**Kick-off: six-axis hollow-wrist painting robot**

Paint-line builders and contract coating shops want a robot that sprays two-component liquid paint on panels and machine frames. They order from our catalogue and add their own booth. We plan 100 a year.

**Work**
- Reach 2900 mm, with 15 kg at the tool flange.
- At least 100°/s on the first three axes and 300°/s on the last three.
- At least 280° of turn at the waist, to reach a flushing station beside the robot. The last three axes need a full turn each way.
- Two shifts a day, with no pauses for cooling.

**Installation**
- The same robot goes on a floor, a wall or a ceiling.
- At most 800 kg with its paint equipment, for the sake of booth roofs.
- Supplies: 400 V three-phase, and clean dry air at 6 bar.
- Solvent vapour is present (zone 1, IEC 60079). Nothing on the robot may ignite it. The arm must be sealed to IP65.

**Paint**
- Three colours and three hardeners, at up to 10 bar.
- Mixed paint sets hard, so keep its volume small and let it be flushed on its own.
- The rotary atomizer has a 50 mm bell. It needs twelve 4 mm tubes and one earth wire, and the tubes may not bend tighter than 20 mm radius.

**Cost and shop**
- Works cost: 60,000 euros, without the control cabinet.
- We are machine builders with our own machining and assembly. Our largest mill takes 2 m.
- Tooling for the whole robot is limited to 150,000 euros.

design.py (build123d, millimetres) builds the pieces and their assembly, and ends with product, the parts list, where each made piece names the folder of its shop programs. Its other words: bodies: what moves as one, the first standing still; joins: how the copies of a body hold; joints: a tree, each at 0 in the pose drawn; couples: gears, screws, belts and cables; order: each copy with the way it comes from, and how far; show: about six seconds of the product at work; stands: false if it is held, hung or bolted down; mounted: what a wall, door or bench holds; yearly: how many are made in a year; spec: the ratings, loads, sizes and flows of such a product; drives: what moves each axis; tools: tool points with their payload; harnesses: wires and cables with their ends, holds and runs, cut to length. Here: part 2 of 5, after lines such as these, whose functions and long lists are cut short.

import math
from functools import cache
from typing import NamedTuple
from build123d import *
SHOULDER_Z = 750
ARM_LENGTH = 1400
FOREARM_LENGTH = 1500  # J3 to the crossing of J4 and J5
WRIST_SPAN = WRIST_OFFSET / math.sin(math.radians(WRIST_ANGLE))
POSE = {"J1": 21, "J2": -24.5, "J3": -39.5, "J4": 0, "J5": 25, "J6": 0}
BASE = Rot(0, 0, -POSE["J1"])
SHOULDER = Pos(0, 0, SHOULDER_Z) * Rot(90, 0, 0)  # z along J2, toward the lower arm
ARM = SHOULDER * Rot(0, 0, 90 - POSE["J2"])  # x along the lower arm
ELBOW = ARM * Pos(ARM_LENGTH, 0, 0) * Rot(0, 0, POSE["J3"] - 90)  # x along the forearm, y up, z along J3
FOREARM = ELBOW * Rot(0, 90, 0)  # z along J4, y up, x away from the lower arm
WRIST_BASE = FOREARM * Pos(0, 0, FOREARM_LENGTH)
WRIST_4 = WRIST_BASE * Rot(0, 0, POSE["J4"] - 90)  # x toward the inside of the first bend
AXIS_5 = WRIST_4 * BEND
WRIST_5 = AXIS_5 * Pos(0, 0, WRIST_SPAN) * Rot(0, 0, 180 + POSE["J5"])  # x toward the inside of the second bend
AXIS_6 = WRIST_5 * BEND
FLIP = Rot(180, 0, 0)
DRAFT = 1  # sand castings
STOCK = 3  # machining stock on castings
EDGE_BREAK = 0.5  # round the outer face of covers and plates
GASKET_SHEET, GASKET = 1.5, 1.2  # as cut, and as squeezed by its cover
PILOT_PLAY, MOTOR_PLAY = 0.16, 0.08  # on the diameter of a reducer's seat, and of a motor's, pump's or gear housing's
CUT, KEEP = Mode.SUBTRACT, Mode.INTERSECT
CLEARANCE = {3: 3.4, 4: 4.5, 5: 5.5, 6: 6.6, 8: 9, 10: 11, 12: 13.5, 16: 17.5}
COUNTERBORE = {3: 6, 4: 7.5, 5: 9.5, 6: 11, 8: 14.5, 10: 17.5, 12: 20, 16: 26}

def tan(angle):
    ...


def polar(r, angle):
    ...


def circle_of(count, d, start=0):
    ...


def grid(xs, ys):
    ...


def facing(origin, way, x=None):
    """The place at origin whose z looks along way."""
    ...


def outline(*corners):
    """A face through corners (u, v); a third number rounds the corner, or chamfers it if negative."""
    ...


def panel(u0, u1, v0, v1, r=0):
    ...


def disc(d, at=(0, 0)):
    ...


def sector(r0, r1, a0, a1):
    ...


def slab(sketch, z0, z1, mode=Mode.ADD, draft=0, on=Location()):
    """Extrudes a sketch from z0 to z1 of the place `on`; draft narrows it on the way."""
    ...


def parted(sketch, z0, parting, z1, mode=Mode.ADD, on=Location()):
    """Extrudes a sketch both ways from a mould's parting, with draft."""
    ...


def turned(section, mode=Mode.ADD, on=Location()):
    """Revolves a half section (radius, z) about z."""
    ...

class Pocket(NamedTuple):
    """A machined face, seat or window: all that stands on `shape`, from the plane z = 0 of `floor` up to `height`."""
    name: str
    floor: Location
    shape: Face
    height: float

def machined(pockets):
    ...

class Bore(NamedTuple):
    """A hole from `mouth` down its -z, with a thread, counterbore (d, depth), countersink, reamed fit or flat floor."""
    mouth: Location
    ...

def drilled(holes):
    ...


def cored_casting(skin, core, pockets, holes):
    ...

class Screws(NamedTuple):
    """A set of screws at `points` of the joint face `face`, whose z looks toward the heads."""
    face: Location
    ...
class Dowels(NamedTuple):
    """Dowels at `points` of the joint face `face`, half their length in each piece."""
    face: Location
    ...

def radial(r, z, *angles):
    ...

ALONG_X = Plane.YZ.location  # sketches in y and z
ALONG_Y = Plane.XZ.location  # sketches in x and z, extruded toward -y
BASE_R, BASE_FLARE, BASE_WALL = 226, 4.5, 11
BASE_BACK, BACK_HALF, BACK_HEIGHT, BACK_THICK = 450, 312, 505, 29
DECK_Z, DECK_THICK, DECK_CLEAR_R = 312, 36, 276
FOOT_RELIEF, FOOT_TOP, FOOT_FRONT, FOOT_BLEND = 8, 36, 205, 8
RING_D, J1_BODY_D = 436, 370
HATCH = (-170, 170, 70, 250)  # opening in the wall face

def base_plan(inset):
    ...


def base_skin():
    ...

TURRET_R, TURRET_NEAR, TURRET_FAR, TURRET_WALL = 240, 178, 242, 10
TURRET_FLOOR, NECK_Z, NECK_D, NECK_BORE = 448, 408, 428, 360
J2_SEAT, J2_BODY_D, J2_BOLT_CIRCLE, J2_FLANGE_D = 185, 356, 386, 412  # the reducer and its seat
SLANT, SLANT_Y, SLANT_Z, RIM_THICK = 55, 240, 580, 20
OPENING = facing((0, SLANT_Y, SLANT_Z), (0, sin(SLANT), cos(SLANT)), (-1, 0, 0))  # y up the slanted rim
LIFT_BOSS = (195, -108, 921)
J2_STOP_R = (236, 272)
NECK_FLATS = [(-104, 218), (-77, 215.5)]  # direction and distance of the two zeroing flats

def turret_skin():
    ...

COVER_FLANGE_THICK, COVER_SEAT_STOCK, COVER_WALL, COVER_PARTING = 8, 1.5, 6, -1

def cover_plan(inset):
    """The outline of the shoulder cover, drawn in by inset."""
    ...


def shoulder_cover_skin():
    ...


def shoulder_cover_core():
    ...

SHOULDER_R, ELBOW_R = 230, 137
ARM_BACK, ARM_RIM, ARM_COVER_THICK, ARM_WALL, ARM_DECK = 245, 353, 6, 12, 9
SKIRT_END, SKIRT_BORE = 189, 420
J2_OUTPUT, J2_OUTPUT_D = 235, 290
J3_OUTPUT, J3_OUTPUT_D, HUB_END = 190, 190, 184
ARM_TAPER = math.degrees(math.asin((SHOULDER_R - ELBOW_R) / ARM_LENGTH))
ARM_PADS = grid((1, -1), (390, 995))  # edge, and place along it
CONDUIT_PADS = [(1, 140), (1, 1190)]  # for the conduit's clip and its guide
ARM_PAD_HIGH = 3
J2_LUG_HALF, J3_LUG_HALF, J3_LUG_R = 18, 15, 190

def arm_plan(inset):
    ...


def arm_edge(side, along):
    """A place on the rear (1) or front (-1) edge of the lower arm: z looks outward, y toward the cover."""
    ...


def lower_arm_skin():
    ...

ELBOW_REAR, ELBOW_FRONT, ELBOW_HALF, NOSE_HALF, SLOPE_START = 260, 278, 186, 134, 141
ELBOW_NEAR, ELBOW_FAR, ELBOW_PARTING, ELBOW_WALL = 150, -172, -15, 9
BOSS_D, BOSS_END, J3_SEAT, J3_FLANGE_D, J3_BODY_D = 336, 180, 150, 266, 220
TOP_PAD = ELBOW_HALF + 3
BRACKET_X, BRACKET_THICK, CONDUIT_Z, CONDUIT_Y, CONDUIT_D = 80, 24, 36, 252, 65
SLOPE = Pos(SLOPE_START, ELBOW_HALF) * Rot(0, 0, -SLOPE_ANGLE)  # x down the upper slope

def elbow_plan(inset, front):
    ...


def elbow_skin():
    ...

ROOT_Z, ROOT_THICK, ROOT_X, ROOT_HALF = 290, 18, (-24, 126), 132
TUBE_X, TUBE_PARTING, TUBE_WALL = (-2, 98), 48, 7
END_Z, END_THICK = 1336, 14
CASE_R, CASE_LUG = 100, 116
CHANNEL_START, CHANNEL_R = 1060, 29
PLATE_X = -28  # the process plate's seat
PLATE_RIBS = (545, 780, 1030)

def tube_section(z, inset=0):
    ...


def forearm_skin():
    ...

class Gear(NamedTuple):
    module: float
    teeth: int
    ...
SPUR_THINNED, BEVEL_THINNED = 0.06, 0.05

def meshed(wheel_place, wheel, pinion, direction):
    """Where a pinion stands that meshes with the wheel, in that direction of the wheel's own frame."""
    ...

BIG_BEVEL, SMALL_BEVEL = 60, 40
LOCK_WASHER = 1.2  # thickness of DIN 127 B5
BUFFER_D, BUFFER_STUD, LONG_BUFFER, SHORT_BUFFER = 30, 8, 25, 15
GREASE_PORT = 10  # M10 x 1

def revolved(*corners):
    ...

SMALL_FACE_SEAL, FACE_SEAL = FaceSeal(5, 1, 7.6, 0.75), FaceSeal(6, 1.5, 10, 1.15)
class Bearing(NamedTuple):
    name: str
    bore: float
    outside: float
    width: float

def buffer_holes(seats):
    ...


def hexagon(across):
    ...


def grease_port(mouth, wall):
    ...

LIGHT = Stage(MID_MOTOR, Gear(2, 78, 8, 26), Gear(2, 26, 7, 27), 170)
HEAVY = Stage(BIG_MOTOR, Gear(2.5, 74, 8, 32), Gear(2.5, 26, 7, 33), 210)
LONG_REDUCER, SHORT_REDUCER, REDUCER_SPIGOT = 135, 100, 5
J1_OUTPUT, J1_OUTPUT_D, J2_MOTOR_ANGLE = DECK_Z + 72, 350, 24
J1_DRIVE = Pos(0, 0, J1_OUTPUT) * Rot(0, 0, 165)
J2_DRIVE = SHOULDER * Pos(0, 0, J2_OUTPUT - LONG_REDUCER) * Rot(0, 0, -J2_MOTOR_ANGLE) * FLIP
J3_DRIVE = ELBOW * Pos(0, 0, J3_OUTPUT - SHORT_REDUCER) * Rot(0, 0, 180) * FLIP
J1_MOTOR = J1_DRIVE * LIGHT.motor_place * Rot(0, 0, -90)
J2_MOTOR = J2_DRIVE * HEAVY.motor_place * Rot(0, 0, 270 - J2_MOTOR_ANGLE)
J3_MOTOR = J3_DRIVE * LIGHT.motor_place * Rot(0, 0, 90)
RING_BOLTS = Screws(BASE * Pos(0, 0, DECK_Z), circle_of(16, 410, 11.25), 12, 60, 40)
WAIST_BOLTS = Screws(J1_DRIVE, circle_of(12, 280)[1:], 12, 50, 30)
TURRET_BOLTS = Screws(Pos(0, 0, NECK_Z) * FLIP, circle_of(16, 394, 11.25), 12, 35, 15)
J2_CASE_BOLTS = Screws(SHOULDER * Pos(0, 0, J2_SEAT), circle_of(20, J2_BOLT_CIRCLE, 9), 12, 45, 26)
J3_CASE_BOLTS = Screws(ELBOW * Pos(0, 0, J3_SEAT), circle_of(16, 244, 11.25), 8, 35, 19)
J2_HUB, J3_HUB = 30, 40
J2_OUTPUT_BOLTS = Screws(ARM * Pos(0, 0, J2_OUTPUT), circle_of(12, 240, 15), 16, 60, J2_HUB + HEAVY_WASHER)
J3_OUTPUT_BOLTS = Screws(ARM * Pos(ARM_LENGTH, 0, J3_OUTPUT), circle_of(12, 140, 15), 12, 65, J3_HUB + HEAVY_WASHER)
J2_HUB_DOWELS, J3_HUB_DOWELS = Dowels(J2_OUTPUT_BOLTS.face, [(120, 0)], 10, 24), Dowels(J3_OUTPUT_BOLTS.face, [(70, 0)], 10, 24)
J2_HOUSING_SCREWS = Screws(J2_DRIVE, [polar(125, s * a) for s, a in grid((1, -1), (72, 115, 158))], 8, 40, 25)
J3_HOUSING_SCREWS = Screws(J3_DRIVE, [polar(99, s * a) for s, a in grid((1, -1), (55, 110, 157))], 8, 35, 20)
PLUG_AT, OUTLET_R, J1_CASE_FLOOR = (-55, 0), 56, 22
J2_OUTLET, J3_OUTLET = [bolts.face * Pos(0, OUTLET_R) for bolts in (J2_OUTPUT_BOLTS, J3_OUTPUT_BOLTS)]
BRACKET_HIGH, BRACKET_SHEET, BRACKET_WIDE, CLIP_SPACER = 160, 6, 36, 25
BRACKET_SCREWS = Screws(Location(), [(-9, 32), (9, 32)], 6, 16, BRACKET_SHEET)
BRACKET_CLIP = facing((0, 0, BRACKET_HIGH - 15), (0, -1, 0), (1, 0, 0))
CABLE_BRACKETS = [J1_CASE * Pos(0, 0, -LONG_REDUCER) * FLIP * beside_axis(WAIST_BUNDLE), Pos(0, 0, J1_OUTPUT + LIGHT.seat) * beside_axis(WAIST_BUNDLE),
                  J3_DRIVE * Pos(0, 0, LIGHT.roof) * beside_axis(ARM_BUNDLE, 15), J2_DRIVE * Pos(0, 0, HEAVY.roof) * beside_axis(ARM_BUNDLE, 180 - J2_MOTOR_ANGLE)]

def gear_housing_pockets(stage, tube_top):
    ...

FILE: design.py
def reducer_pilot(stage):
    """It centres the gear housing, with its motor and cable tube, on the reducer's spigot."""
    return Pocket("reducer pilot", Pos(0, 0, REDUCER_SPIGOT + 1) * FLIP, disc(stage.pilot + MOTOR_PLAY), REDUCER_SPIGOT + 1)


def gear_housing_holes(stage, drive, motor, top):
    plug = grease_port(Pos(*PLUG_AT, top), top - stage.wheel.z1 - 3)
    return stage.motor.screws(MOTOR_SCREW[stage.motor.m]).tapped(motor.inverse() * drive) + [plug]


MOTOR_SCREW = {12: 40, 8: 30, 5: 16}
WAIST_FLANGE_D, WAIST_PILOT, WAIST_RECESS = 426, NECK_BORE - 0.2, 4
ZERO_PIN, ZERO_PIN_Z = 6, 392  # a setting pin through the stop post enters the waist flange when J1 stands at zero
WAIST_POCKETS = [Pocket("reducer pilot", FLIP, disc(J1_OUTPUT_D + PILOT_PLAY), WAIST_RECESS), *gear_housing_pockets(LIGHT, HEAVY.roof)]
WAIST_HOLES = (gear_housing_holes(LIGHT, J1_DRIVE, J1_MOTOR, LIGHT.seat) + WAIST_BOLTS.clear(J1_DRIVE, LIGHT.seat - WAIST_BOLTS.grip)
               + TURRET_BOLTS.clear(J1_DRIVE, 13) + BRACKET_SCREWS.tapped(CABLE_BRACKETS[1].inverse() * J1_DRIVE)
               + [Bore(J1_DRIVE.inverse() * mouth, ZERO_PIN, 10, reamed=True) for mouth in radial(WAIST_FLANGE_D / 2, ZERO_PIN_Z, 180)])
J2_HOUSING_HOLES = (gear_housing_holes(HEAVY, J2_DRIVE, J2_MOTOR, HEAVY.roof) + J2_HOUSING_SCREWS.clear(J2_DRIVE, HEAVY.roof - J2_HOUSING_SCREWS.grip)
                    + BRACKET_SCREWS.tapped(CABLE_BRACKETS[3].inverse() * J2_DRIVE, HEAVY.roof - HEAVY.wheel.z1 - 3))
J3_HOUSING_HOLES = (gear_housing_holes(LIGHT, J3_DRIVE, J3_MOTOR, LIGHT.roof) + J3_HOUSING_SCREWS.clear(J3_DRIVE, LIGHT.roof - J3_HOUSING_SCREWS.grip)
                    + BRACKET_SCREWS.tapped(CABLE_BRACKETS[2].inverse() * J3_DRIVE, LIGHT.roof - LIGHT.wheel.z1 - 3))


def make_waist_flange():
    with BuildPart() as flange:
        slab(disc(WAIST_FLANGE_D), -WAIST_RECESS, NECK_Z - J1_OUTPUT)
        slab(disc(WAIST_PILOT), 0, LIGHT.seat)
        machined(WAIST_POCKETS)
        drilled(WAIST_HOLES)
    return flange.part


def motor_pad(stage, turn):
    half = stage.motor.square / 2
    return Pos(stage.centres, 0) * Rot(0, 0, turn) * panel(-half, half, -half, half, half / 4)


J2_HOUSING, J3_HOUSING = (276, -J2_MOTOR_ANGLE), (218, 0)  # diameter, turn of the motor pad


def gear_housing_plan(stage, d, turn):
    with BuildSketch(mode=Mode.PRIVATE) as plan:
        add([disc(d), motor_pad(stage, turn)])
        fillet(plan.vertices().filter_by(lambda v: abs(math.hypot(v.X, v.Y) - d / 2) < 0.01 and v.X > 0), 12)
    return plan.face()


def gear_housing(stage, d, turn, holes):
    with BuildPart() as housing:
        slab(gear_housing_plan(stage, d, turn), 0, stage.roof)
        slab(motor_pad(stage, turn), stage.roof, stage.seat)
        machined([reducer_pilot(stage), *gear_housing_pockets(stage, stage.roof)])
        drilled(holes)
    return housing.part


def make_j2_gear_housing():
    return gear_housing(HEAVY, *J2_HOUSING, J2_HOUSING_HOLES)


def make_j3_gear_housing():
    return gear_housing(LIGHT, *J3_HOUSING, J3_HOUSING_HOLES)


BRACKET_NOZZLE = facing((0, BRACKET_SHEET, 100), (0, 1, 0))
CABLE_BRACKET_HOLES = [Bore(mouth, m, BRACKET_SHEET, BRACKET_SHEET, True) for mouth, m in ((BRACKET_CLIP, 6), (BRACKET_NOZZLE, 5))]
BRACKET_FOOT = 42


def make_cable_bracket():
    t = BRACKET_SHEET
    with BuildPart() as bracket:
        slab(outline((0, 0, 2 * t), (BRACKET_FOOT, 0), (BRACKET_FOOT, t), (t, t, t), (t, BRACKET_HIGH), (0, BRACKET_HIGH)), -BRACKET_WIDE / 2, BRACKET_WIDE / 2, on=ALONG_X)
        drilled(BRACKET_SCREWS.clear() + CABLE_BRACKET_HOLES)
    return bracket.part


# ---------------------------------------------------------------- base
def cut_sheet(shape, z0, thickness, holes, edge=0):
    with BuildPart() as sheet:
        slab(shape, z0, z0 + thickness)
        if edge:
            chamfer(sheet.faces().sort_by(Axis.Z)[-1].outer_wire().edges(), edge)
        drilled(holes)
    return sheet.part


def gasket_shape(outer, inner, screws):
    return outer - inner - [disc(CLEARANCE[screws.m], p) for p in screws.points]


def flat_gasket(shape):
    with BuildPart() as gasket:
        slab(shape, 0, GASKET_SHEET)
    return gasket.part


PORT_D, PORT_BORE, PORT_CAP_THICK = 115, 80, 6
PORTS = [Rot(0, 0, BASE_FLARE) * facing((x, -221, 172), (0, -1, 0), (1, 0, 0)) for x in (-368, -241)]
LEAD_IN, LEAD_IN_ANGLE = 3, 20  # at each port's mouth, for the cap's O-ring (ISO 3601-2)
PORT_SCREWS = Screws(Location(), circle_of(3, 97, 90), 5, 12, PORT_CAP_THICK, "ISO10642")
REAR = facing((-BASE_BACK, 0, sum(HATCH[2:]) / 2), (-1, 0, 0), (0, -1, 0))
REAR_THICK = 6
REAR_SCREWS = Screws(Location(), grid((-184, -62, 62, 184), (-104, 104)) + grid((-184, 184), (0,)), 6, 16, GASKET + REAR_THICK)
ANCHORS = [(x, side * y) for side in (1, -1) for x, y in ((-392, 286), (-145, 267), (170, 205))]  # M20
WALL_BOLTS = grid((-286, 286), (75, 275, 475))  # M20; the wall or riser has a window of 420 x 260 round the rear plate, through which the lines leave the booth
# The controller brakes each axis before its limit; the buffered stops catch what is left of an overrun, or one at teaching speed.
# On J2 and J3, a safety-rated limit in the cabinet also cuts the drives.
STOP_POST = Pos(-241, 0, DECK_Z)
POST_HALF, POST_HIGH, POST_WIDE, POST_FOOT = 19, 130, 22, 66  # half thickness, height, half widths of post and foot
POST_BOLTS = Screws(Location(), [(0, -49), (0, 49)], 16, 50, 26)
POST_DOWELS = Dowels(Location(), [(0, -20), (0, 20)], 10, 24)
POST_BUFFERS = [facing((4, side * POST_WIDE, POST_HIGH - BUFFER_D / 2), (0, side, 0)) for side in (1, -1)]
BASE_POCKETS = [Pocket("feet", FLIP, panel(-500, 260, -370, 370), STOCK + 0.5),
                Pocket("wall face", REAR, panel(-370, 370, -220, 400), 2 * STOCK + 0.5),
                Pocket("deck", Pos(0, 0, DECK_Z), disc(2 * DECK_CLEAR_R - 4), STOCK + 1),
                Pocket("reducer seat", Pos(0, 0, DECK_Z - DECK_THICK - 1), disc(J1_BODY_D + PILOT_PLAY), DECK_THICK + 1),
                *[Pocket("port face", port, disc(PORT_D + 3), 4) for port in PORTS],
                *[Pocket("port", port * Pos(0, 0, -22), disc(PORT_BORE), 22) for port in PORTS]]
FLOOR_DOWELS = [Bore(Pos(x, side * y) * FLIP, 8, FOOT_TOP, through=True, reamed=True) for side in (1, -1) for x, y in ((-340, 286), (-108, 268), (120, 238))]
BASE_HOLES = (RING_BOLTS.tapped(BASE) + REAR_SCREWS.tapped(REAR.inverse()) + [hole for port in PORTS for hole in PORT_SCREWS.tapped(port.inverse())]
              + [Bore(Pos(x, y) * FLIP, 22, FOOT_TOP, through=True) for x, y in ANCHORS]
              + [Bore(facing((-BASE_BACK, y, z), (-1, 0, 0)), 22, BACK_THICK, through=True) for y, z in WALL_BOLTS]
              + POST_BOLTS.tapped(STOP_POST.inverse()) + POST_DOWELS.holes(STOP_POST.inverse()))


@cache
def base_core():
    with BuildPart() as core:
        slab(base_plan(BASE_WALL), FOOT_RELIEF, BACK_HEIGHT, draft=DRAFT)
        floor, back = FOOT_RELIEF + BASE_WALL, 22 - BASE_BACK
        slab(outline((back, floor, 6), (240, floor), (240, DECK_Z - 15), (-135, DECK_Z - 15), (back, 465, 6)), -300, 300, KEEP, on=ALONG_Y)
        turned(outline((0, DECK_Z - DECK_THICK), (DECK_CLEAR_R + BASE_WALL, DECK_Z - DECK_THICK, 20), (DECK_CLEAR_R + BASE_WALL + 6, BACK_HEIGHT), (0, BACK_HEIGHT)), CUT)
        for port in PORTS:
            slab(disc(PORT_D + 5), -20, 0, CUT, on=port)
        slab(Sketch([disc(34, p) for p in POST_BOLTS.points]), -44, 0, CUT, on=STOP_POST)
        slab(disc(J1_BODY_D - 2 * STOCK), DECK_Z - DECK_THICK - 5, DECK_Z + 50, draft=DRAFT)
        slab(panel(*HATCH, 20), -BASE_BACK - 60, back + 5, on=ALONG_X)
    return core.part


def make_base():
    with BuildPart() as base:
        add(cored_casting(base_skin(), base_core(), BASE_POCKETS, BASE_HOLES + FLOOR_DOWELS))
        for port in PORTS:
            turned(outline((0, -LEAD_IN), (PORT_BORE / 2, -LEAD_IN), (PORT_BORE / 2 + LEAD_IN * tan(LEAD_IN_ANGLE), 0), (0, 0)), CUT, port)
    return base.part


PORT_CAP_SECTION = outline((0, -12), (PORT_BORE / 2 - 0.1, -12, -1), (PORT_BORE / 2 - 0.1, -8), (37.6, -8), (37.6, -4), (PORT_BORE / 2 - 0.1, -4),
                           (PORT_BORE / 2 - 0.1, 0), (PORT_D / 2, 0), (PORT_D / 2, PORT_CAP_THICK, -1), (0, PORT_CAP_THICK))


def turned_piece(section, holes=()):
    with BuildPart() as piece:
        turned(section)
        if holes:
            drilled(holes)
    return piece.part


def make_port_cap():
    return turned_piece(PORT_CAP_SECTION, PORT_SCREWS.clear())


POST_SIDE = [(POST_FOOT, 0), (POST_FOOT, POST_BOLTS.grip, 2), (POST_WIDE, POST_BOLTS.grip, 12), (POST_WIDE, POST_HIGH)]
STOP_POST_SHAPE = outline(*POST_SIDE, *[(-y, *rest) for y, *rest in POST_SIDE[::-1]])
STOP_POST_HOLES = ([Bore(Pos(*p) * FLIP, CLEARANCE[POST_BOLTS.m], POST_BOLTS.grip, through=True) for p in POST_BOLTS.points] + POST_DOWELS.holes(above=True)
                   + buffer_holes(POST_BUFFERS) + [Bore(*radial(POST_HALF, ZERO_PIN_Z - DECK_Z, 0), ZERO_PIN, 2 * POST_HALF, through=True, reamed=True)])


def make_stop_post():
    with BuildPart() as post:
        slab(STOP_POST_SHAPE, -POST_HALF, POST_HALF, on=ALONG_X)
        drilled(STOP_POST_HOLES)
    return post.part


# the rear plate and all that it carries
REAR_OUT = GASKET + REAR_THICK
SOCKETS = [Pos(x, 0, REAR_OUT) for x in (-135, -75)]  # power, signals
SOCKET_SCREWS = Screws(Location(), grid((-16, 16), (-65, 65)), 4, 10, 5)  # size 24B bulkhead housing
BOARD_SIZE, BOARD_THICK, STANDOFF = (150, 100), 1.6, 12
BOARD = Pos(65, 30, GASKET - STANDOFF) * Rot(0, 180, 0)
BOARD_SCREWS = Screws(BOARD, grid((-69, 0, 69), (-44, 44)), 3, 6, BOARD_THICK)
AIR_PORTS = [Pos(x, -58, REAR_OUT) for x in (-33, -4, 25, 62, 146, 103)]  # purge air twice, valve air, pressure switch, purge outlet, their socket
EARTH_STUD = Pos(-30, 20, GASKET) * FLIP
RING_LUG = 1.2
EARTH_SCREW = Screws(Location(), [(0, 0)], 5, 8, RING_LUG + LOCK_WASHER)
REAR_SHAPE = panel(-196, 196, -116, 116, 12) - [Pos(s.position.X, 0) * panel(-18, 18, -56.5, 56.5, 3) for s in SOCKETS]
REAR_GASKET = gasket_shape(panel(-196, 196, -116, 116, 12), panel(-170, 170, -90, 90, 20), REAR_SCREWS)
REAR_HOLES = (REAR_SCREWS.clear() + [hole for s in SOCKETS for hole in SOCKET_SCREWS.tapped(s.inverse(), REAR_THICK)]
              + [Bore(Pos(p.position.X, p.position.Y, REAR_OUT), 3, REAR_THICK, REAR_THICK, True) for p in BOARD_SCREWS.places(0)]
              + [Bore(port, 16, REAR_THICK, REAR_THICK, True, pitch=1.5) for port in AIR_PORTS]
              + [Bore(Pos(EARTH_STUD.position.X, EARTH_STUD.position.Y, REAR_OUT), EARTH_SCREW.m, REAR_THICK, REAR_THICK, True)])


def make_rear_gasket():
    return flat_gasket(REAR_GASKET)


def make_rear_plate():
    return cut_sheet(REAR_SHAPE, GASKET, REAR_THICK, REAR_HOLES, EDGE_BREAK)


def make_base_socket():
    with BuildPart() as socket:
        slab(panel(-22, 22, -71, 71, 4), 0, 5)
        slab(panel(-21.5, 21.5, -59, 59, 4), 5, 28)
        slab(panel(-17, 17, -55, 55, 2), -22, 0)
        slab(panel(-18, 18, -55, 55, 2), 14, 28, CUT)
        slab(Sketch([disc(2.5, p) for p in grid((-10, 0, 10), range(-42, 43, 12))]), 14, 24)
        drilled(SOCKET_SCREWS.clear())
    return socket.part


def make_encoder_board():
    return cut_sheet(panel(-BOARD_SIZE[0] / 2, BOARD_SIZE[0] / 2, -BOARD_SIZE[1] / 2, BOARD_SIZE[1] / 2), 0, BOARD_THICK,
                     [Bore(Pos(*p, BOARD_THICK), 3.2, BOARD_THICK, through=True) for p in BOARD_SCREWS.points])


def make_standoff(m, across, length, stud):
    with BuildPart() as standoff:
        slab(hexagon(across), -length, 0)
        slab(disc(m), -length - stud, -length)
        slab(disc(m), -m - 4, 0, CUT)
    return standoff.part


def plate_unit(d, length, bore):
    """A unit that screws into an M16 x 1.5 port from outside, and reaches 18 behind it."""
    with BuildPart() as unit:
        turned(outline((0, -18), (7, -18, -0.5), (7, -8), (8, -8), (8, 0), (9, 0), (9, 12), (d / 2, 12), (d / 2, length, -1), (0, length)))
        slab(hexagon(19), 0, 9)
        slab(disc(bore), -18, length - 10 * (bore < 4), CUT)
    return unit.part


def make_air_inlet():
    return plate_unit(15, 24, 4)


def make_purge_socket():
    return plate_unit(12, 24, 3)


def make_pressure_switch():
    return plate_unit(32, 52, 3)


def make_purge_outlet():
    return plate_unit(38, 70, 9)


# ---------------------------------------------------------------- turret
def cover_screw_points():
    edge = cover_plan(8.5).outer_wire()
    start = edge.param_at_point((0, 13.5))
    return [tuple(round(v, 1) for v in edge.position_at((start + (k + 0.5) / 14) % 1))[:2] for k in range(14)]


def stop_ends(radii, half):
    """The buffers' seats on the two ends of a curved stop block."""
    return [Rot(0, 0, side * half) * facing((sum(radii) / 2, 0, BUFFER_D / 2 + 1), (0, side, 0)) for side in (1, -1)]


COVER_SCREWS = Screws(Location(), cover_screw_points(), 6, 20, GASKET + COVER_FLANGE_THICK)
COVER_GASKET = gasket_shape(cover_plan(0), cover_plan(20), COVER_SCREWS)
J2_FACE = SHOULDER * Pos(0, 0, J2_SEAT)
STOP_THICK = 30
J2_STOP_HALF = 15.25
J2_STOPS = [J2_FACE * Rot(0, 0, -90 + side * 18.75) for side in (1, -1)]
J2_STOP_SHAPE = sector(*J2_STOP_R, -J2_STOP_HALF, J2_STOP_HALF)
J2_STOP_SCREWS = Screws(Location(), [polar(sum(J2_STOP_R) / 2, a) for a in (-10, 0, 10)], 8, 30, 20)
J2_STOP_DOWELS = POST_DOWELS._replace(points=[polar(sum(J2_STOP_R) / 2, a) for a in (-5, 5)])
J2_BUFFERS = stop_ends(J2_STOP_R, J2_STOP_HALF)  # each block carries one, on its outer end
J2_MARK = J2_FACE * Pos(0, -254)
J2_MARK_SHAPE = panel(-12, 12, -18, 18, 2)
J2_MARK_SCREWS = Screws(Location(), [(0, -5)], 6, 30, 22)
TURRET_POCKETS = [Pocket("underside", Pos(0, 0, NECK_Z) * FLIP, disc(540), 7),
                  Pocket("flange pilot", Pos(0, 0, TURRET_FLOOR + 12.5) * FLIP, disc(NECK_BORE), TURRET_FLOOR + 12.5 - NECK_Z),
                  *[Pocket("zeroing flat", Rot(0, 0, a) * Pos(0, 0, TURRET_FLOOR + 4) * FLIP, panel(r, r + 24, -52, 52), TURRET_FLOOR + 4 - NECK_Z) for a, r in NECK_FLATS],
                  Pocket("reducer face", J2_FACE, panel(-290, 290, -282, 290), 2 * STOCK),
                  Pocket("reducer seat", J2_FACE * Pos(0, 0, -33), disc(J2_BODY_D + PILOT_PLAY), 33),
                  Pocket("cover face", OPENING, panel(-258, 258, -24, 524), 8)]
TURRET_HOLES = (TURRET_BOLTS.tapped() + J2_CASE_BOLTS.tapped() + COVER_SCREWS.tapped(OPENING.inverse()) + J2_MARK_SCREWS.tapped(J2_MARK.inverse())
                + [hole for stop in J2_STOPS for hole in J2_STOP_SCREWS.tapped(stop.inverse()) + J2_STOP_DOWELS.holes(stop.inverse())]
                + [Bore(*radial(NECK_FLATS[1][1], NECK_Z + 16, NECK_FLATS[1][0]), 6, 12, 9)]
                + [Bore(Pos(side * LIFT_BOSS[0], *LIFT_BOSS[1:]), 12, 24, 20) for side in (1, -1)])


@cache
def turret_core():
    with BuildPart() as core:
        r = TURRET_R - TURRET_WALL
        room = outline((-r, TURRET_FLOOR + 12 - SHOULDER_Z, 10), (r, TURRET_FLOOR + 12 - SHOULDER_Z, 10), (r, r, r), (-r, r, r))
        slab(room, 14 - TURRET_FAR, TURRET_NEAR - 15, on=SHOULDER)
        fillet(core.faces().sort_by(Axis.Y)[-1].edges(), 9)
        slab(panel(-300, 300, -100, 600), -RIM_THICK, 400, CUT, on=OPENING)
        slab(disc(J2_BOLT_CIRCLE + 36), -32, 0, CUT, on=J2_FACE)
        slab(cover_plan(20), -RIM_THICK - 5, 40, on=OPENING)
        slab(disc(J2_BODY_D - 2 * STOCK), -40, 45, on=J2_FACE)
        slab(disc(NECK_BORE - 2 * STOCK), NECK_Z - 45, TURRET_FLOOR + 12.5)
    return core.part


def make_turret():
    return cored_casting(turret_skin(), turret_core(), TURRET_POCKETS, TURRET_HOLES)


SHOULDER_COVER_POCKETS = [Pocket("rim", FLIP, panel(-290, 290, -550, 50), STOCK + 1),
                          Pocket("screw seat", Pos(0, 0, COVER_FLANGE_THICK), cover_plan(-2) - cover_plan(15), COVER_SEAT_STOCK + 1)]
SHOULDER_COVER_HOLES = [Bore(Pos(x, y) * FLIP, CLEARANCE[6], COVER_FLANGE_THICK, through=True) for x, y in COVER_SCREWS.points]


def make_shoulder_gasket():
    return flat_gasket(COVER_GASKET)


def make_shoulder_cover():
    return cored_casting(shoulder_cover_skin(), shoulder_cover_core(), SHOULDER_COVER_POCKETS, SHOULDER_COVER_HOLES)


J2_STOP_HOLES = J2_STOP_SCREWS.clear(sunk=STOP_THICK - J2_STOP_SCREWS.grip) + J2_STOP_DOWELS.holes(above=True) + buffer_holes(J2_BUFFERS)
J2_MARK_HOLES = J2_MARK_SCREWS.clear(sunk=STOP_THICK - J2_MARK_SCREWS.grip)
J2_MARK_POCKETS = [Pocket("zero line", Pos(0, 0, STOP_THICK - 0.5), panel(-0.6, 0.6, 5, 20, 0.55), 0.5)]


def make_j2_stop():
    return cut_sheet(J2_STOP_SHAPE, 0, STOP_THICK, J2_STOP_HOLES)


def milled_plate(shape, thickness, pockets, holes=()):
    with BuildPart() as plate:
        slab(shape, 0, thickness)
        machined(pockets)
        if holes:
            drilled(holes)
    return plate.part


def make_j2_zero_mark():
    return milled_plate(J2_MARK_SHAPE, STOP_THICK, J2_MARK_POCKETS, J2_MARK_HOLES)


# ---------------------------------------------------------------- lower arm
def arm_cover_points():
    edges = [(arm_edge(side, along) * Pos(0, 0, -13)).position for side, along in grid((1, -1), range(0, ARM_LENGTH + 1, 175))]
    ends = [polar(SHOULDER_R - 13, a) for a in (124, 161, 199, 236)] + [Vector(polar(ELBOW_R - 13, a)) + (ARM_LENGTH, 0) for a in (-30, 30)]
    return [(round(Vector(p).X, 1), round(Vector(p).Y, 1)) for p in edges + ends]


ARM_FACE = ARM * Pos(0, 0, ARM_RIM)
ARM_COVER_SCREWS = Screws(Location(), arm_cover_points(), 6, 20, ARM_COVER_THICK, "ISO10642")
CORD_D, CORD_INSET, CORD_GROOVE = 4, 23, (5, 3.1)  # the cover seats on metal and squeezes a cord in a groove
ARM_RIBS, ARM_RIB_TOP = range(350, 1100, 175), 296
ARM_BOSS = 26  # the cover screws' bosses hang from the rim, clear of ribs and floor
ARM_CLIPS = [Pos(x, 22, ARM_RIB_TOP) * Rot(0, 0, 90) for x in (525, 875)]
ARM_EARTH = Pos(ARM_RIBS[2], -40, ARM_RIB_TOP) * Rot(0, 0, 90)
CONDUIT_PAD = arm_edge(*CONDUIT_PADS[0]) * Pos(0, 300, ARM_PAD_HIGH) * Rot(0, 0, -98)
CONDUIT_CLIP = ARM * CONDUIT_PAD
CONDUIT_CLIP_WIDE = 32

CONDUIT_CLIP_SCREWS = Screws(Location(), [(0, -8), (0, 8)], 6, 12, 2)  # with thread lock
GUIDE_PAD = arm_edge(*CONDUIT_PADS[1]) * Pos(0, 330, ARM_PAD_HIGH)
CONDUIT_GUIDE = ARM * GUIDE_PAD * ALONG_X  # x toward the cover, y outward, z along the arm
GUIDE_SCREWS = Screws(GUIDE_PAD, [(0, -8), (0, 8)], 6, 20, 10)
J3_BUFFER_R = J3_LUG_R - BUFFER_D / 2 - 1
J3_BUFFERS = [facing((ARM_LENGTH - J3_BUFFER_R, side * J3_LUG_HALF, HUB_END + BUFFER_D / 2), (0, side, 0)) for side in (1, -1)]  # on the lug's flanks
ARM_WINDOWS = [disc(340), disc(204, (ARM_LENGTH, 0)), *[disc(110, tuple((clip * Pos(-15, 0)).position)[:2]) for clip in [*ARM_CLIPS, ARM_EARTH]]]  # under the cover
CLIP_SCREW, ARM_CLIP_SCREW = [Screws(Location(), [(0, 0)], 6, length, 2) for length in (8, 12)]  # into sheet, into the casting
TOP_END = Pos(ARM_LENGTH, 0)
ZERO_DOTS = [end * Rot(0, 0, angle) * facing((r - 3, 0, 222), (1, 0, 0))  # they face the zero marks
             for end, angle, r in ((Location(), 180, SHOULDER_R), (TOP_END, 52, ELBOW_R))]
LOWER_ARM_POCKETS = [Pocket("rim", Pos(0, 0, ARM_RIM), arm_plan(-50), STOCK + 1),
                     Pocket("cord groove", Pos(0, 0, ARM_RIM - CORD_GROOVE[1]), arm_plan(CORD_INSET - CORD_GROOVE[0] / 2) - arm_plan(CORD_INSET + CORD_GROOVE[0] / 2), CORD_GROOVE[1]),
                     Pocket("J2 bolt face", Pos(0, 0, J2_OUTPUT + J2_HUB), disc(320), STOCK + 1),
                     Pocket("J3 bolt face", TOP_END * Pos(0, 0, J3_OUTPUT + J3_HUB), disc(174), STOCK + 1),
                     *[Pocket("clip seat", clip, disc(90, (-15, 0)), STOCK + 1) for clip in [*ARM_CLIPS, ARM_EARTH]],
                     Pocket("skirt", Pos(0, 0, SKIRT_END) * FLIP, disc(620), STOCK + 1),
                     Pocket("J2 pilot", Pos(0, 0, J2_OUTPUT) * FLIP, disc(J2_OUTPUT_D + PILOT_PLAY), 7),
                     Pocket("hub end", TOP_END * Pos(0, 0, HUB_END) * FLIP, disc(520), STOCK + 1),
                     Pocket("J3 pilot", TOP_END * Pos(0, 0, J3_OUTPUT) * FLIP, disc(J3_OUTPUT_D + PILOT_PLAY), 7),
                     *[Pocket("edge pad", Rot(0, 0, -side * ARM_TAPER) * Pos(along, side * (SHOULDER_R + ARM_PAD_HIGH + 15), ARM_BACK + 12), panel(-34, 34, -15, 15), 97)
                       for side, along in ARM_PADS + CONDUIT_PADS],
                     *[Pocket("lug flank", Pos(ARM_LENGTH - J3_BUFFER_R, side * (J3_LUG_HALF + 12), HUB_END + BUFFER_D + 1) * FLIP, panel(-28, 28, -12, 12, 10.5), BUFFER_D + 1)
                       for side in (1, -1)]]
OUTLET_ACCESS = Bore(ARM.inverse() * J3_OUTLET * FLIP, GREASE_PORT + 2, J3_HUB, through=True)
HUB_BOLT_HOLES = J2_OUTPUT_BOLTS._replace(grip=J2_HUB).clear(ARM) + J3_OUTPUT_BOLTS._replace(grip=J3_HUB).clear(ARM)
LOWER_ARM_HOLES = (HUB_BOLT_HOLES + J2_HUB_DOWELS.holes(ARM, above=True) + J3_HUB_DOWELS.holes(ARM, above=True) + [OUTLET_ACCESS] + ARM_COVER_SCREWS.tapped(Pos(0, 0, -ARM_RIM))
                   + [hole for clip in ARM_CLIPS for hole in ARM_CLIP_SCREW.tapped(clip.inverse())] + EARTH_SCREW.tapped(ARM_EARTH.inverse())
                   + CONDUIT_CLIP_SCREWS.tapped(CONDUIT_PAD.inverse()) + GUIDE_SCREWS.tapped() + [Bore(dot, 3, 3) for dot in ZERO_DOTS]
                   + [Bore(J3_BUFFERS[0], BUFFER_STUD, 2 * J3_LUG_HALF, 2 * J3_LUG_HALF, True)])


@cache
def lower_arm_core():
    """The inside of a closed, ribbed box; its windows reach the hub bolts and the harness clips."""
    top, floor, cup = ARM_RIM - ARM_DECK, ARM_BACK + ARM_WALL, J3_OUTPUT + J3_HUB + STOCK
    with BuildPart() as core:
        slab(arm_plan(ARM_WALL), top, floor, draft=1.5)
        fillet(core.faces().sort_by(Axis.Z)[0].edges(), 5)
        slab(Sketch([disc(15, p) for p in ARM_COVER_SCREWS.points]), top, ARM_RIM - ARM_BOSS, CUT, DRAFT)
        for x in ARM_RIBS:
            slab(panel(x - 5, x + 5, -SHOULDER_R, SHOULDER_R), floor, ARM_RIB_TOP - 2, CUT, 1.5)
        for clip in [*ARM_CLIPS, ARM_EARTH]:
            slab(disc(26, tuple(clip.position)[:2]), floor, ARM_RIB_TOP + STOCK, CUT, 2)
        slab(disc(52, tuple(CONDUIT_PAD.position)[:2]), floor, CONDUIT_PAD.position.Z + 14, CUT, 2)
        slab(disc(48, tuple(GUIDE_PAD.position)[:2]), floor, top, CUT, 2)
        slab(disc(300), floor, J2_OUTPUT + J2_HUB + STOCK, CUT, 10)
        slab(disc(155), floor + 20, J2_OUTPUT - 30, draft=2)
        turned(outline((0, HUB_END - 25), (41, HUB_END - 25), (45, cup, 8), (112, cup, 6), (114, floor + 1), (0, floor + 1)), on=TOP_END)
        slab(Sketch(ARM_WINDOWS), top, ARM_RIM + 45, draft=2)
    return core.part


def make_lower_arm():
    return cored_casting(lower_arm_skin(), lower_arm_core(), LOWER_ARM_POCKETS, LOWER_ARM_HOLES)


def make_arm_gasket():
    """It is stretched round the groove's inner wall."""
    path = (Pos(0, 0, -CORD_GROOVE[1] / 2) * arm_plan(CORD_INSET + (CORD_GROOVE[0] - CORD_D) / 2 + 0.1)).outer_wire()
    with BuildPart() as cord:
        sweep(Plane(path @ 0, z_dir=path % 0) * disc(CORD_D), path)
    return cord.part


def make_arm_cover():
    return cut_sheet(arm_plan(0), 0, ARM_COVER_THICK, ARM_COVER_SCREWS.clear(), EDGE_BREAK)


# The conduit's own spring presses it into a crook, in which it slides. The crook is open toward the elbow's side,
# where the conduit draws out when the forearm folds over backward
CROOK_AT, CROOK_R, CROOK_WALL, CROOK_LIP, GUIDE_WIDE, GUIDE_CHAMFER = (-105, 118), 36, 8, 12, 40, 2


def conduit_guide_shape():
    (x, y), inner, outer, foot = CROOK_AT, CROOK_R, CROOK_R + CROOK_WALL, GUIDE_SCREWS.grip
    return outline((-42, 0, 3), (19, 0, 3), (19, foot, 3), (-22, foot, 6.5), (x + outer, y + outer, outer), (x - CROOK_LIP, y + outer, 3),
                   (x - CROOK_LIP, y + inner, 3), (x + inner, y + inner, inner))


CONDUIT_GUIDE_HOLES = GUIDE_SCREWS.clear(GUIDE_PAD * ALONG_X)


def make_conduit_guide():
    with BuildPart() as guide:
        slab(conduit_guide_shape(), -GUIDE_WIDE / 2, GUIDE_WIDE / 2)
        chamfer(guide.faces().filter_by(Axis.Z).edges(), GUIDE_CHAMFER)
        drilled(CONDUIT_GUIDE_HOLES)
    return guide.part


# ---------------------------------------------------------------- elbow housing
ELBOW_LID = Pos(0, 0, ELBOW_FAR) * FLIP
ELBOW_COVER_THICK = 5
ELBOW_COVER_SHAPE = elbow_plan(3, ELBOW_FRONT)
ELBOW_COVER_SCREWS = Screws(Location(), [(x, side * y) for side in (1, -1) for x, y in ((265, 45), (265, 122), (135, 171), (20, 171), (-95, 171), (-208, 171), (-245, 60))],
                            6, 16, GASKET + ELBOW_COVER_THICK)
ELBOW_GASKET = gasket_shape(ELBOW_COVER_SHAPE, elbow_plan(26, ELBOW_FRONT - 24), ELBOW_COVER_SCREWS)
NOSE = Rot(0, 90, 0) * Pos(0, 0, ELBOW_FRONT)  # the front face, with the forearm's x and y
WRIST_WINDOW, PUMP_WINDOW = (8, 108, -102, 102), (-126, -58, -104, 104)
FOREARM_BOLTS = Screws(Location(), grid((-14, 117), (-118, -60, 0, 60, 118)), 8, 45, ROOT_Z - ELBOW_FRONT + ROOT_THICK)
ROOT_DOWELS = [(-14, 90), (117, -90)]
PUMP_PLATE_THICK = 14
PUMP_PLATE_SCREWS = Screws(Location(), grid((-136, -40), (-121, 0, 121)), 6, 20, 7)
AIR_SEAT = SLOPE * facing((71, 3, 38), (0, 1, 0), (1, 0, 0))
AIR_PLATE_THICK = 10
AIR_PLATE_SCREWS = Screws(Location(), grid((-47, 47), (-70, 0, 70)), 5, 16, GASKET + 4)
VALVE_WINDOW = panel(-37, 37, -61, 61, 10.5)
CLAMP = facing((BRACKET_X, CONDUIT_Y, CONDUIT_Z), (1, 0, 0), (0, 0, -1))
CLAMP_HALF, CLAMP_BORE, GLAND_PLAY = CONDUIT_Y - TOP_PAD, 84, 0.4
CLAMP_SCREWS = Screws(CLAMP * facing((0, -CLAMP_HALF, 0), (0, 1, 0), (1, 0, 0)), [(-54, 0), (54, 0)], 8, 130, 2 * CLAMP_HALF - 10)
J3_STOP = Pos(0, 0, BOSS_END) * Rot(0, 0, 2.5)
# A curved wedge. The arm's lug runs inside its two tails, and the lug's buffers meet the tooth between them one degree past each limit.
J3_TOOTH = [(160, 5.7), (195, 7.65)]  # radius and half angle, at its tip and its root
J3_STOP_SHAPE = outline(*[(*polar(r, angle), fillet_r) for r, angle, fillet_r in (
    (*J3_TOOTH[0], 2), (*J3_TOOTH[1], 10.5), (195, 19, 2), (222, 19, 2), (234, 1, 150), (210, -19, 1.5), (J3_TOOTH[1][0], -J3_TOOTH[1][1], 10.5), (J3_TOOTH[0][0], -J3_TOOTH[0][1], 2))])
J3_STOP_SCREWS = Screws(Location(), [(176, 0), polar(208, 14)], 10, 35, 18)
J3_STOP_DOWELS = POST_DOWELS._replace(points=[(206, -10), (209, 20)])
J3_MARK, J3_MARK_THICK = Pos(-156, 122, ELBOW_NEAR - 1), 12
J3_MARK_SHAPE = outline((-10, 30, 2), (-10, 8, 4), (-27, 8, 2), (-27, -12, 2), (18, -12, 2), (24, 8, 2), (10, 8, 4), (10, 30, 2))
J3_MARK_SCREWS = Screws(Location(), [(-16, -2), (0, 20)], 5, 12, 6)
ELBOW_POCKETS = [Pocket("cover face", ELBOW_LID, panel(-320, 340, -240, 240), STOCK + 1),
                 Pocket("boss", Pos(0, 0, BOSS_END), disc(560), STOCK + 1),
                 Pocket("reducer flange", Pos(0, 0, J3_SEAT), disc(J3_FLANGE_D + 2), BOSS_END - J3_SEAT),
                 Pocket("reducer seat", Pos(0, 0, J3_SEAT - 29), disc(J3_BODY_D + PILOT_PLAY), 29),
                 Pocket("mark seat", J3_MARK, outline((-40, -14, 10.5), (19.5, -14, 3.5), (31, 23), (31, 40, 10.5), (-40, 40, 10.5)), 2),
                 Pocket("front face", NOSE, panel(-210, 230, -190, 190), 2 * STOCK + 1),
                 Pocket("top pads", facing((0, TOP_PAD, 0), (0, 1, 0), (1, 0, 0)), panel(-210, 130, -170, 120), STOCK + 2),
                 Pocket("air plate seat", AIR_SEAT, panel(-110, 110, -140, 140), STOCK + 2),
                 Pocket("valve window", AIR_SEAT * Pos(0, 0, -22), VALVE_WINDOW, 22)]
ELBOW_HOLES = (J3_CASE_BOLTS.tapped(ELBOW) + ELBOW_COVER_SCREWS.tapped(ELBOW_LID.inverse()) + FOREARM_BOLTS.tapped(NOSE.inverse())
               + PUMP_PLATE_SCREWS.tapped(NOSE.inverse()) + AIR_PLATE_SCREWS.tapped(AIR_SEAT.inverse()) + CLAMP_SCREWS.tapped()
               + J3_STOP_SCREWS.tapped(J3_STOP.inverse()) + J3_STOP_DOWELS.holes(J3_STOP.inverse()) + J3_MARK_SCREWS.tapped(J3_MARK.inverse())
               + [Bore(NOSE * Pos(*p), 8, 12, reamed=True) for p in ROOT_DOWELS])


@cache
def elbow_core():
    with BuildPart() as core:
        parted(elbow_plan(ELBOW_WALL, ELBOW_FRONT - 24), ELBOW_FAR + 18, ELBOW_PARTING, ELBOW_NEAR - ELBOW_WALL)
        slab(disc(280), J3_SEAT - 28, ELBOW_NEAR, CUT)
        slab(disc(70), -16, 0, CUT, on=J3_MARK)
        slab(panel(BRACKET_X - 14, BRACKET_X + 14, TOP_PAD - 26, TOP_PAD, 6), CONDUIT_Z - 68, CONDUIT_Z + 68, CUT)
        slab(panel(-56, 56, -80, 80, 8), -19, 0, CUT, on=AIR_SEAT)
        slab(elbow_plan(26, ELBOW_FRONT - 26), ELBOW_FAR + 20, ELBOW_FAR - 40, draft=DRAFT)
        slab(disc(J3_BODY_D - 2 * STOCK), J3_SEAT - 30, J3_SEAT + STOCK)
        slab(disc(J3_FLANGE_D - 4), J3_SEAT + STOCK, BOSS_END + 40, draft=DRAFT)
        for window in (WRIST_WINDOW, PUMP_WINDOW):
            slab(panel(*window, 6), -30, 45, on=NOSE)
    return core.part


def make_elbow_housing():
    return cored_casting(elbow_skin(), elbow_core(), ELBOW_POCKETS, ELBOW_HOLES)


def make_elbow_gasket():
    return flat_gasket(ELBOW_GASKET)


def make_elbow_cover():
    return cut_sheet(ELBOW_COVER_SHAPE, GASKET, ELBOW_COVER_THICK, ELBOW_COVER_SCREWS.clear(), EDGE_BREAK)


J3_STOP_HOLES = J3_STOP_SCREWS.clear(sunk=STOP_THICK - J3_STOP_SCREWS.grip) + J3_STOP_DOWELS.holes(above=True)
J3_MARK_HOLES = J3_MARK_SCREWS.clear(sunk=J3_MARK_THICK - J3_MARK_SCREWS.grip)
J3_MARK_POCKETS = [Pocket("zero line", Pos(0, 0, J3_MARK_THICK - 0.5) * Rot(0, 0, -38), panel(4, 23, -0.6, 0.6, 0.55), 0.5)]


def make_j3_stop():
    return cut_sheet(J3_STOP_SHAPE, 0, STOP_THICK, J3_STOP_HOLES)


def make_j3_zero_mark():
    return milled_plate(J3_MARK_SHAPE, J3_MARK_THICK, J3_MARK_POCKETS, J3_MARK_HOLES)


CLAMP_SHAPE = outline((-65, 0), (65, 0), (65, CLAMP_HALF, 3), (-65, CLAMP_HALF, 3)) - disc(CLAMP_BORE)
CLAMP_HOLES = [Bore(facing((x, CLAMP_HALF, 0), (0, 1, 0)), CLEARANCE[8], CLAMP_HALF, through=True, counterbore=(COUNTERBORE[8], 10)) for x, _ in CLAMP_SCREWS.points]


def make_conduit_bracket():
    return cut_sheet(CLAMP_SHAPE, -BRACKET_THICK / 2, BRACKET_THICK, CLAMP_HOLES)


def make_conduit_gland():
    r, half = CLAMP_BORE / 2, (BRACKET_THICK + GLAND_PLAY) / 2
    return revolved((CONDUIT_D / 2, -half - 4), (r + 3, -half - 4), (r + 3, -half), (r, -half), (r, half), (r + 3, half), (r + 3, half + 12, -2), (CONDUIT_D / 2, half + 12))


AIR_PLATE_SHAPE = panel(-56, 56, -80, 80, 6)
PILOT_PORTS = grid((-22, 0, 22), (-36, -12, 12, 36))
VALVE_BANK_SCREWS = Screws(Location(), grid((-24, 24), (-51, 51)), 4, 12, 5)
VALVE_BANK_DEEP = 36
VALVE_BANK_PORTS = [Pos(0, y, -VALVE_BANK_DEEP - 6) * FLIP for y in (36, 12)]  # fieldbus, air
AIR_GASKET = gasket_shape(AIR_PLATE_SHAPE, VALVE_WINDOW, AIR_PLATE_SCREWS)
BANK_SEALS = PILOT_PORTS + VALVE_BANK_SCREWS.points  # an O-ring round each port and screw that passes the plate
TWIN_MOUTHS = [Pos(0, y, 24) for y in (-5, 5)]
AIR_PLATE_HOLES = (AIR_PLATE_SCREWS.clear(Pos(0, 0, GASKET), sunk=6) + VALVE_BANK_SCREWS.clear(sunk=5)
                   + [Bore(Pos(x, y, AIR_PLATE_THICK), 5, AIR_PLATE_THICK, AIR_PLATE_THICK, True) for x, y in PILOT_PORTS])


def make_air_gasket():
    return flat_gasket(AIR_GASKET)


def make_twin_fitting():
    with BuildPart() as fitting:
        turned(outline((0, -4), (2.5, -4, -0.4), (2.5, 0), (0, 0)))
        slab(hexagon(10), 0, 7)
        slab(panel(-5, 5, -10, 10, 4.5), 7, TWIN_MOUTHS[0].position.Z)
        slab(disc(2.5), -4, 9, CUT)
        slab(panel(-1.5, 1.5, -6, 6), 9, 11, CUT)
        for mouth in TWIN_MOUTHS:
            slab(disc(4.2), -13, 0, CUT, on=mouth)
    return fitting.part


def make_air_plate():
    return cut_sheet(AIR_PLATE_SHAPE, 0, AIR_PLATE_THICK, AIR_PLATE_HOLES)


def make_valve_bank():
    with BuildPart() as bank:
        slab(panel(-32, 32, -57, 57, 7), -14, 0)
        slab(Sketch([panel(x - 10, x + 10, y - 11, y + 11) for x, y in PILOT_PORTS]), -VALVE_BANK_DEEP, -14)
        for port, d in zip(VALVE_BANK_PORTS, (8, 12)):
            slab(disc(d), -6, 0, on=port)
        slab(Sketch([disc(FACE_SEAL.recess, p) for p in BANK_SEALS]), -FACE_SEAL.depth, 0, CUT)
        drilled(VALVE_BANK_SCREWS.tapped() + [Bore(Pos(*p), 3, 8) for p in PILOT_PORTS])
    return bank.part


# ---------------------------------------------------------------- forearm and wrist drive line
# Pieces on the J4 axis are drawn with z running back from the crossing of J4 and J5.
BACK = WRIST_4 * FLIP
SLEEVE_5 = BACK * Rot(0, 0, 180 / BIG_BEVEL - POSE["J5"])
BEVEL_5 = AXIS_5 * Rot(0, 0, POSE["J5"])
BEVEL_6 = AXIS_6 * Rot(0, 0, POSE["J6"])
IDLER_FRONT = WRIST_5 * FLIP * Rot(0, 0, 180 / SMALL_BEVEL - POSE["J6"])
IDLER = IDLER_FRONT * Pos(0, 0, WRIST_SPAN) * FLIP
SLEEVE_6 = BACK * Rot(0, 0, -POSE["J5"] - POSE["J6"])
CASE_BACK, CASE_FRONT, COLLAR_FRONT = FOREARM_LENGTH - END_Z, 86, 74

RING_GEARS = {"J4": Gear(1.5, 100, 124, 134, SPUR_THINNED), "J5": Gear(1.5, 86, 137, 147, SPUR_THINNED), "J6": Gear(1.5, 68, 150, 160, SPUR_THINNED)}
WRIST_PINIONS = {axis: Gear(1.5, 20, ring.z0 - 1 - CASE_BACK, ring.z1 + 1 - CASE_BACK, SPUR_THINNED) for axis, ring in RING_GEARS.items()}
SHAFT_ANGLES = {"J4": -48, "J5": 56, "J6": 0}
SHAFT_AT = {axis: polar(ring.r + WRIST_PINIONS[axis].r, SHAFT_ANGLES[axis]) for axis, ring in RING_GEARS.items()}
# J5's shaft also turns with J4, and J6's with both, so their gearboxes are faster
PLANETARY_RATIO, PLANETARY_LENGTH, WRIST_EFFICIENCY = {"J4": 10, "J5": 5, "J6": 5}, 72, 0.88


def shaft_place(axis, ring_place):
    seen = (ring_place.inverse() * WRIST_BASE * Pos(*SHAFT_AT[axis])).position
    return meshed(ring_place, RING_GEARS[axis], WRIST_PINIONS[axis], math.degrees(math.atan2(seen.Y, seen.X))) * Pos(0, 0, CASE_BACK)


SHAFTS = [shaft_place(axis, place) for axis, place in zip(RING_GEARS, (BACK, SLEEVE_5, SLEEVE_6))]  # z runs back from the forearm's end
GEARBOX_Z = END_Z - ELBOW_FRONT
GEARBOXES = [ELBOW * NOSE * Pos(*at) * FLIP for at in SHAFT_AT.values()]
WRIST_MOTORS = [box * Pos(0, 0, PLANETARY_LENGTH) for box in GEARBOXES]
GEARBOX_SCREWS = Screws(FLIP, circle_of(4, 52, 45), 5, 16, 6)

# Each pinion's bearings stand 47 apart. J4's peak torque puts 2.8 kN on the front one and 1.3 kN on the tail one.
PINION_BEARING = Bearing("sealed deep groove ball bearing 20 x 42 x 12, 9.9 kN, 5 kN static", 20, 42, 12)
TAIL_BEARING = Bearing("sealed deep groove ball bearing 17 x 35 x 10, 6.4 kN, 3.2 kN static", 17, 35, 10)
PINION_SPAN = 47
# The gearbox alone locates each steel shaft along its axis. Both bearings float this far each way, as the aluminium forearm grows more with heat
PINION_FLOAT = 1
TAIL_AT = PINION_FLOAT + PINION_SPAN + (PINION_BEARING.width - TAIL_BEARING.width) / 2
END_WALL = TAIL_AT + TAIL_BEARING.width + PINION_FLOAT
PINION_SEAT, TAIL_SEAT = PINION_BEARING.outside + 0.02, TAIL_BEARING.outside + 0.02  # H7
J4_BEARING = Bearing("crossed roller bearing 120 x 150 x 16", 120, 150, 16)
J5_BEARING = Bearing("slim crossed roller bearing 110 x 126 x 8", 110, 126, 8)
J6_BEARING = Bearing("crossed roller bearing 70 x 100 x 13, one-piece rings, 27.7 kN", 70, 100, 13)
FRONT_BEARING = Bearing("slim four-point bearing 90 x 106 x 8", 90, 106, 8)
REAR_BEARING = Bearing("slim four-point bearing 100 x 116 x 8", 100, 116, 8)
SLEEVE_BEARING = Bearing("thin section bearing 61813, 65 x 85 x 10", 65, 85, 10)
BEVEL_BEARING = Bearing("thin section bearing 61713, 65 x 80 x 7", 65, 80, 7)
IDLER_BEARING = Bearing("angular contact ball bearing 71813, 65 x 85 x 10, 25 degrees, 14 kN static", 65, 85, 10)  # a pair, back to back

END_FACE = Pos(0, 0, END_Z)
CASE_SCREWS = Screws(FOREARM * END_FACE * FLIP, [polar(89, a) for a in (112, 165, 195, 248)] + [(107, 28), (107, -28)], 6, 25, END_THICK)
CASE_PILOT, CASE_SPIGOT, CASE_PLAY = 164, 2.5, 0.04  # a spigot, cut with the pinions' seats, centres the gear case
CASE_DOWEL = Pos(*polar(89, 130))  # and this clocks it
GUARD_D, WRIST_BORE = 49, 45
BORE_SEAL, GUARD_COLLAR = (50, 62, 5), 2.5  # seals between the hose passage and the gear rooms
BORE_SEAL_SEAT = BORE_SEAL[2] + GUARD_COLLAR
GUIDE_THICK = 5
GUIDE_SEAT = panel(-1, 97, -92, 92, 11)
HOSE_LANE, PAINT_LANE = (-52, 2), (44, 60)  # notches in the ribs, behind the process plate
PLATE = facing((PLATE_X, 0, 0), (-1, 0, 0), (0, 0, 1))  # x along the forearm, z outward
PLATE_THICK = 6
PLATE_SCREWS = Screws(Location(), grid(PLATE_RIBS[::2], (-70, 80)) + [(PLATE_RIBS[1], 12)], 6, 16, PLATE_THICK)


def end_bore(name, d, depth, at=(0, 0)):
    return Pocket(name, END_FACE * Pos(*at, -depth), disc(d), depth + CASE_SPIGOT)


FOREARM_POCKETS = [Pocket("root face", Pos(0, 0, ROOT_Z) * FLIP, panel(-80, 180, -190, 190), STOCK + 2),
                   Pocket("spigot face", END_FACE * Pos(0, 0, CASE_SPIGOT), panel(-160, 170, -160, 160), STOCK + 1),
                   Pocket("end face", END_FACE, panel(-160, 170, -160, 160) - disc(CASE_PILOT - CASE_PLAY), CASE_SPIGOT),
                   *[end_bore("bearing seat", PINION_SEAT, PINION_BEARING.width + 2 * PINION_FLOAT, at) for at in SHAFT_AT.values()],
                   *[end_bore("shaft way", TAIL_BEARING.outside + 1, TAIL_AT - PINION_FLOAT, at) for at in SHAFT_AT.values()],
                   *[end_bore("tail seat", TAIL_SEAT, END_WALL + 1, at) for at in SHAFT_AT.values()],
                   end_bore("guard seat", GUARD_D, END_THICK + 4),
                   end_bore("seal seat", BORE_SEAL[1], BORE_SEAL_SEAT),
                   Pocket("guide seat", Pos(0, 0, ROOT_Z + GUIDE_THICK) * FLIP, GUIDE_SEAT, GUIDE_THICK),
                   *[Pocket("hose lane", PLATE * Pos(z, 0, PLATE_X - TUBE_X[0] + 1), panel(-24, 24, *lane, 5.5), TUBE_X[0] - PLATE_X)
                     for z, lane in grid(PLATE_RIBS, (HOSE_LANE, PAINT_LANE))],
                   Pocket("plate ribs", PLATE, panel(470, 1100, -170, 170), STOCK + 1),
                   Pocket("near bolt face", PLATE * Pos(ROOT_Z + ROOT_THICK, 0, PLATE_X + 5), panel(0, 24, -150, 150), 20),
                   Pocket("far bolt face", Pos(0, 0, ROOT_Z + ROOT_THICK), panel(106, 130, -140, 140), 6),
                   Pocket("near screw face", PLATE * Pos(END_Z - END_THICK, 0, PLATE_X + 24), panel(-24, 0, -120, 120), 77),
                   Pocket("far screw face", Pos(0, 0, END_Z - END_THICK) * FLIP, panel(100, 130, -110, 110), 6),
                   Pocket("tooling foot", END_FACE * Pos(0, 0, -END_THICK - 3), panel(CASE_LUG, CASE_LUG + 24, -45, 45), END_THICK + 3)]
# A hex key reaches each drive hub's set screw through a plugged hole in the root flange
ACCESS_Z = ROOT_Z + ROOT_THICK / 2
HUB_ACCESS = [facing((SHAFT_AT[axis][0], side * (ROOT_HALF + 1), ACCESS_Z), (0, side, 0)) for axis, side in (("J4", -1), ("J5", 1), ("J6", 1))]
END_HOLES = ([Bore(END_FACE * Pos(x, -y), CLEARANCE[6], END_THICK, through=True) for x, y in CASE_SCREWS.points]
             + [Bore(END_FACE * CASE_DOWEL, 6, END_THICK, through=True, reamed=True)])
FOREARM_HOLES = ([Bore(Pos(x, y, ROOT_Z) * FLIP, CLEARANCE[8], ROOT_THICK, through=True) for x, y in FOREARM_BOLTS.points]
                 + [Bore(Pos(x, y, ROOT_Z) * FLIP, 8, ROOT_THICK, through=True, reamed=True) for x, y in ROOT_DOWELS]
                 + END_HOLES + PLATE_SCREWS.tapped(PLATE.inverse()) + [grease_port(mouth, wall) for mouth, wall in zip(HUB_ACCESS, (31, 11, 11))])


@cache
def forearm_core():
    with BuildPart() as core:
        loft([tube_section(ROOT_Z - 70, TUBE_WALL), tube_section(END_Z - END_WALL, TUBE_WALL)], ruled=True)
        r = CHANNEL_R + TUBE_WALL
        turned(outline((0, CHANNEL_START - TUBE_WALL), (r, CHANNEL_START - TUBE_WALL, 27), (r, END_Z), (0, END_Z)), CUT, Pos(TUBE_X[0] - 1, 0))
        for at in SHAFT_AT.values():
            slab(disc(29, at), END_Z - END_WALL - 2, END_Z + 45)
    return core.part


def make_forearm():
    return cored_casting(forearm_skin(), forearm_core(), FOREARM_POCKETS, FOREARM_HOLES)


SHAFT_GUIDE_SHAPE = panel(-0.85, 96.85, -91.85, 91.85, 11) - [disc(31, at) for at in SHAFT_AT.values()]


def make_shaft_guide():
    """It steadies the three drive hubs where they stand out of the forearm's root."""
    with BuildPart() as guide:
        slab(SHAFT_GUIDE_SHAPE, 0, GUIDE_THICK)
    return guide.part


MOTOR_PLATE_THICK = ROOT_Z - ELBOW_FRONT
MOTOR_PLATE_SHAPE = panel(*ROOT_X, -ROOT_HALF, ROOT_HALF, 3)
MOTOR_PLATE_POCKETS = [Pocket("gearbox pilot", Pos(*at, -0.5), disc(40 + MOTOR_PLAY), MOTOR_PLATE_THICK + 0.5) for at in SHAFT_AT.values()]
MOTOR_PLATE_HOLES = ([hole for box in GEARBOXES for hole in GEARBOX_SCREWS.clear(box.inverse() * ELBOW * NOSE, 6)]
                     + FOREARM_BOLTS._replace(grip=MOTOR_PLATE_THICK).clear()
                     + [Bore(Pos(*p, MOTOR_PLATE_THICK), 8, MOTOR_PLATE_THICK, through=True, reamed=True) for p in ROOT_DOWELS])


def make_motor_plate():
    return milled_plate(MOTOR_PLATE_SHAPE, MOTOR_PLATE_THICK, MOTOR_PLATE_POCKETS, MOTOR_PLATE_HOLES)
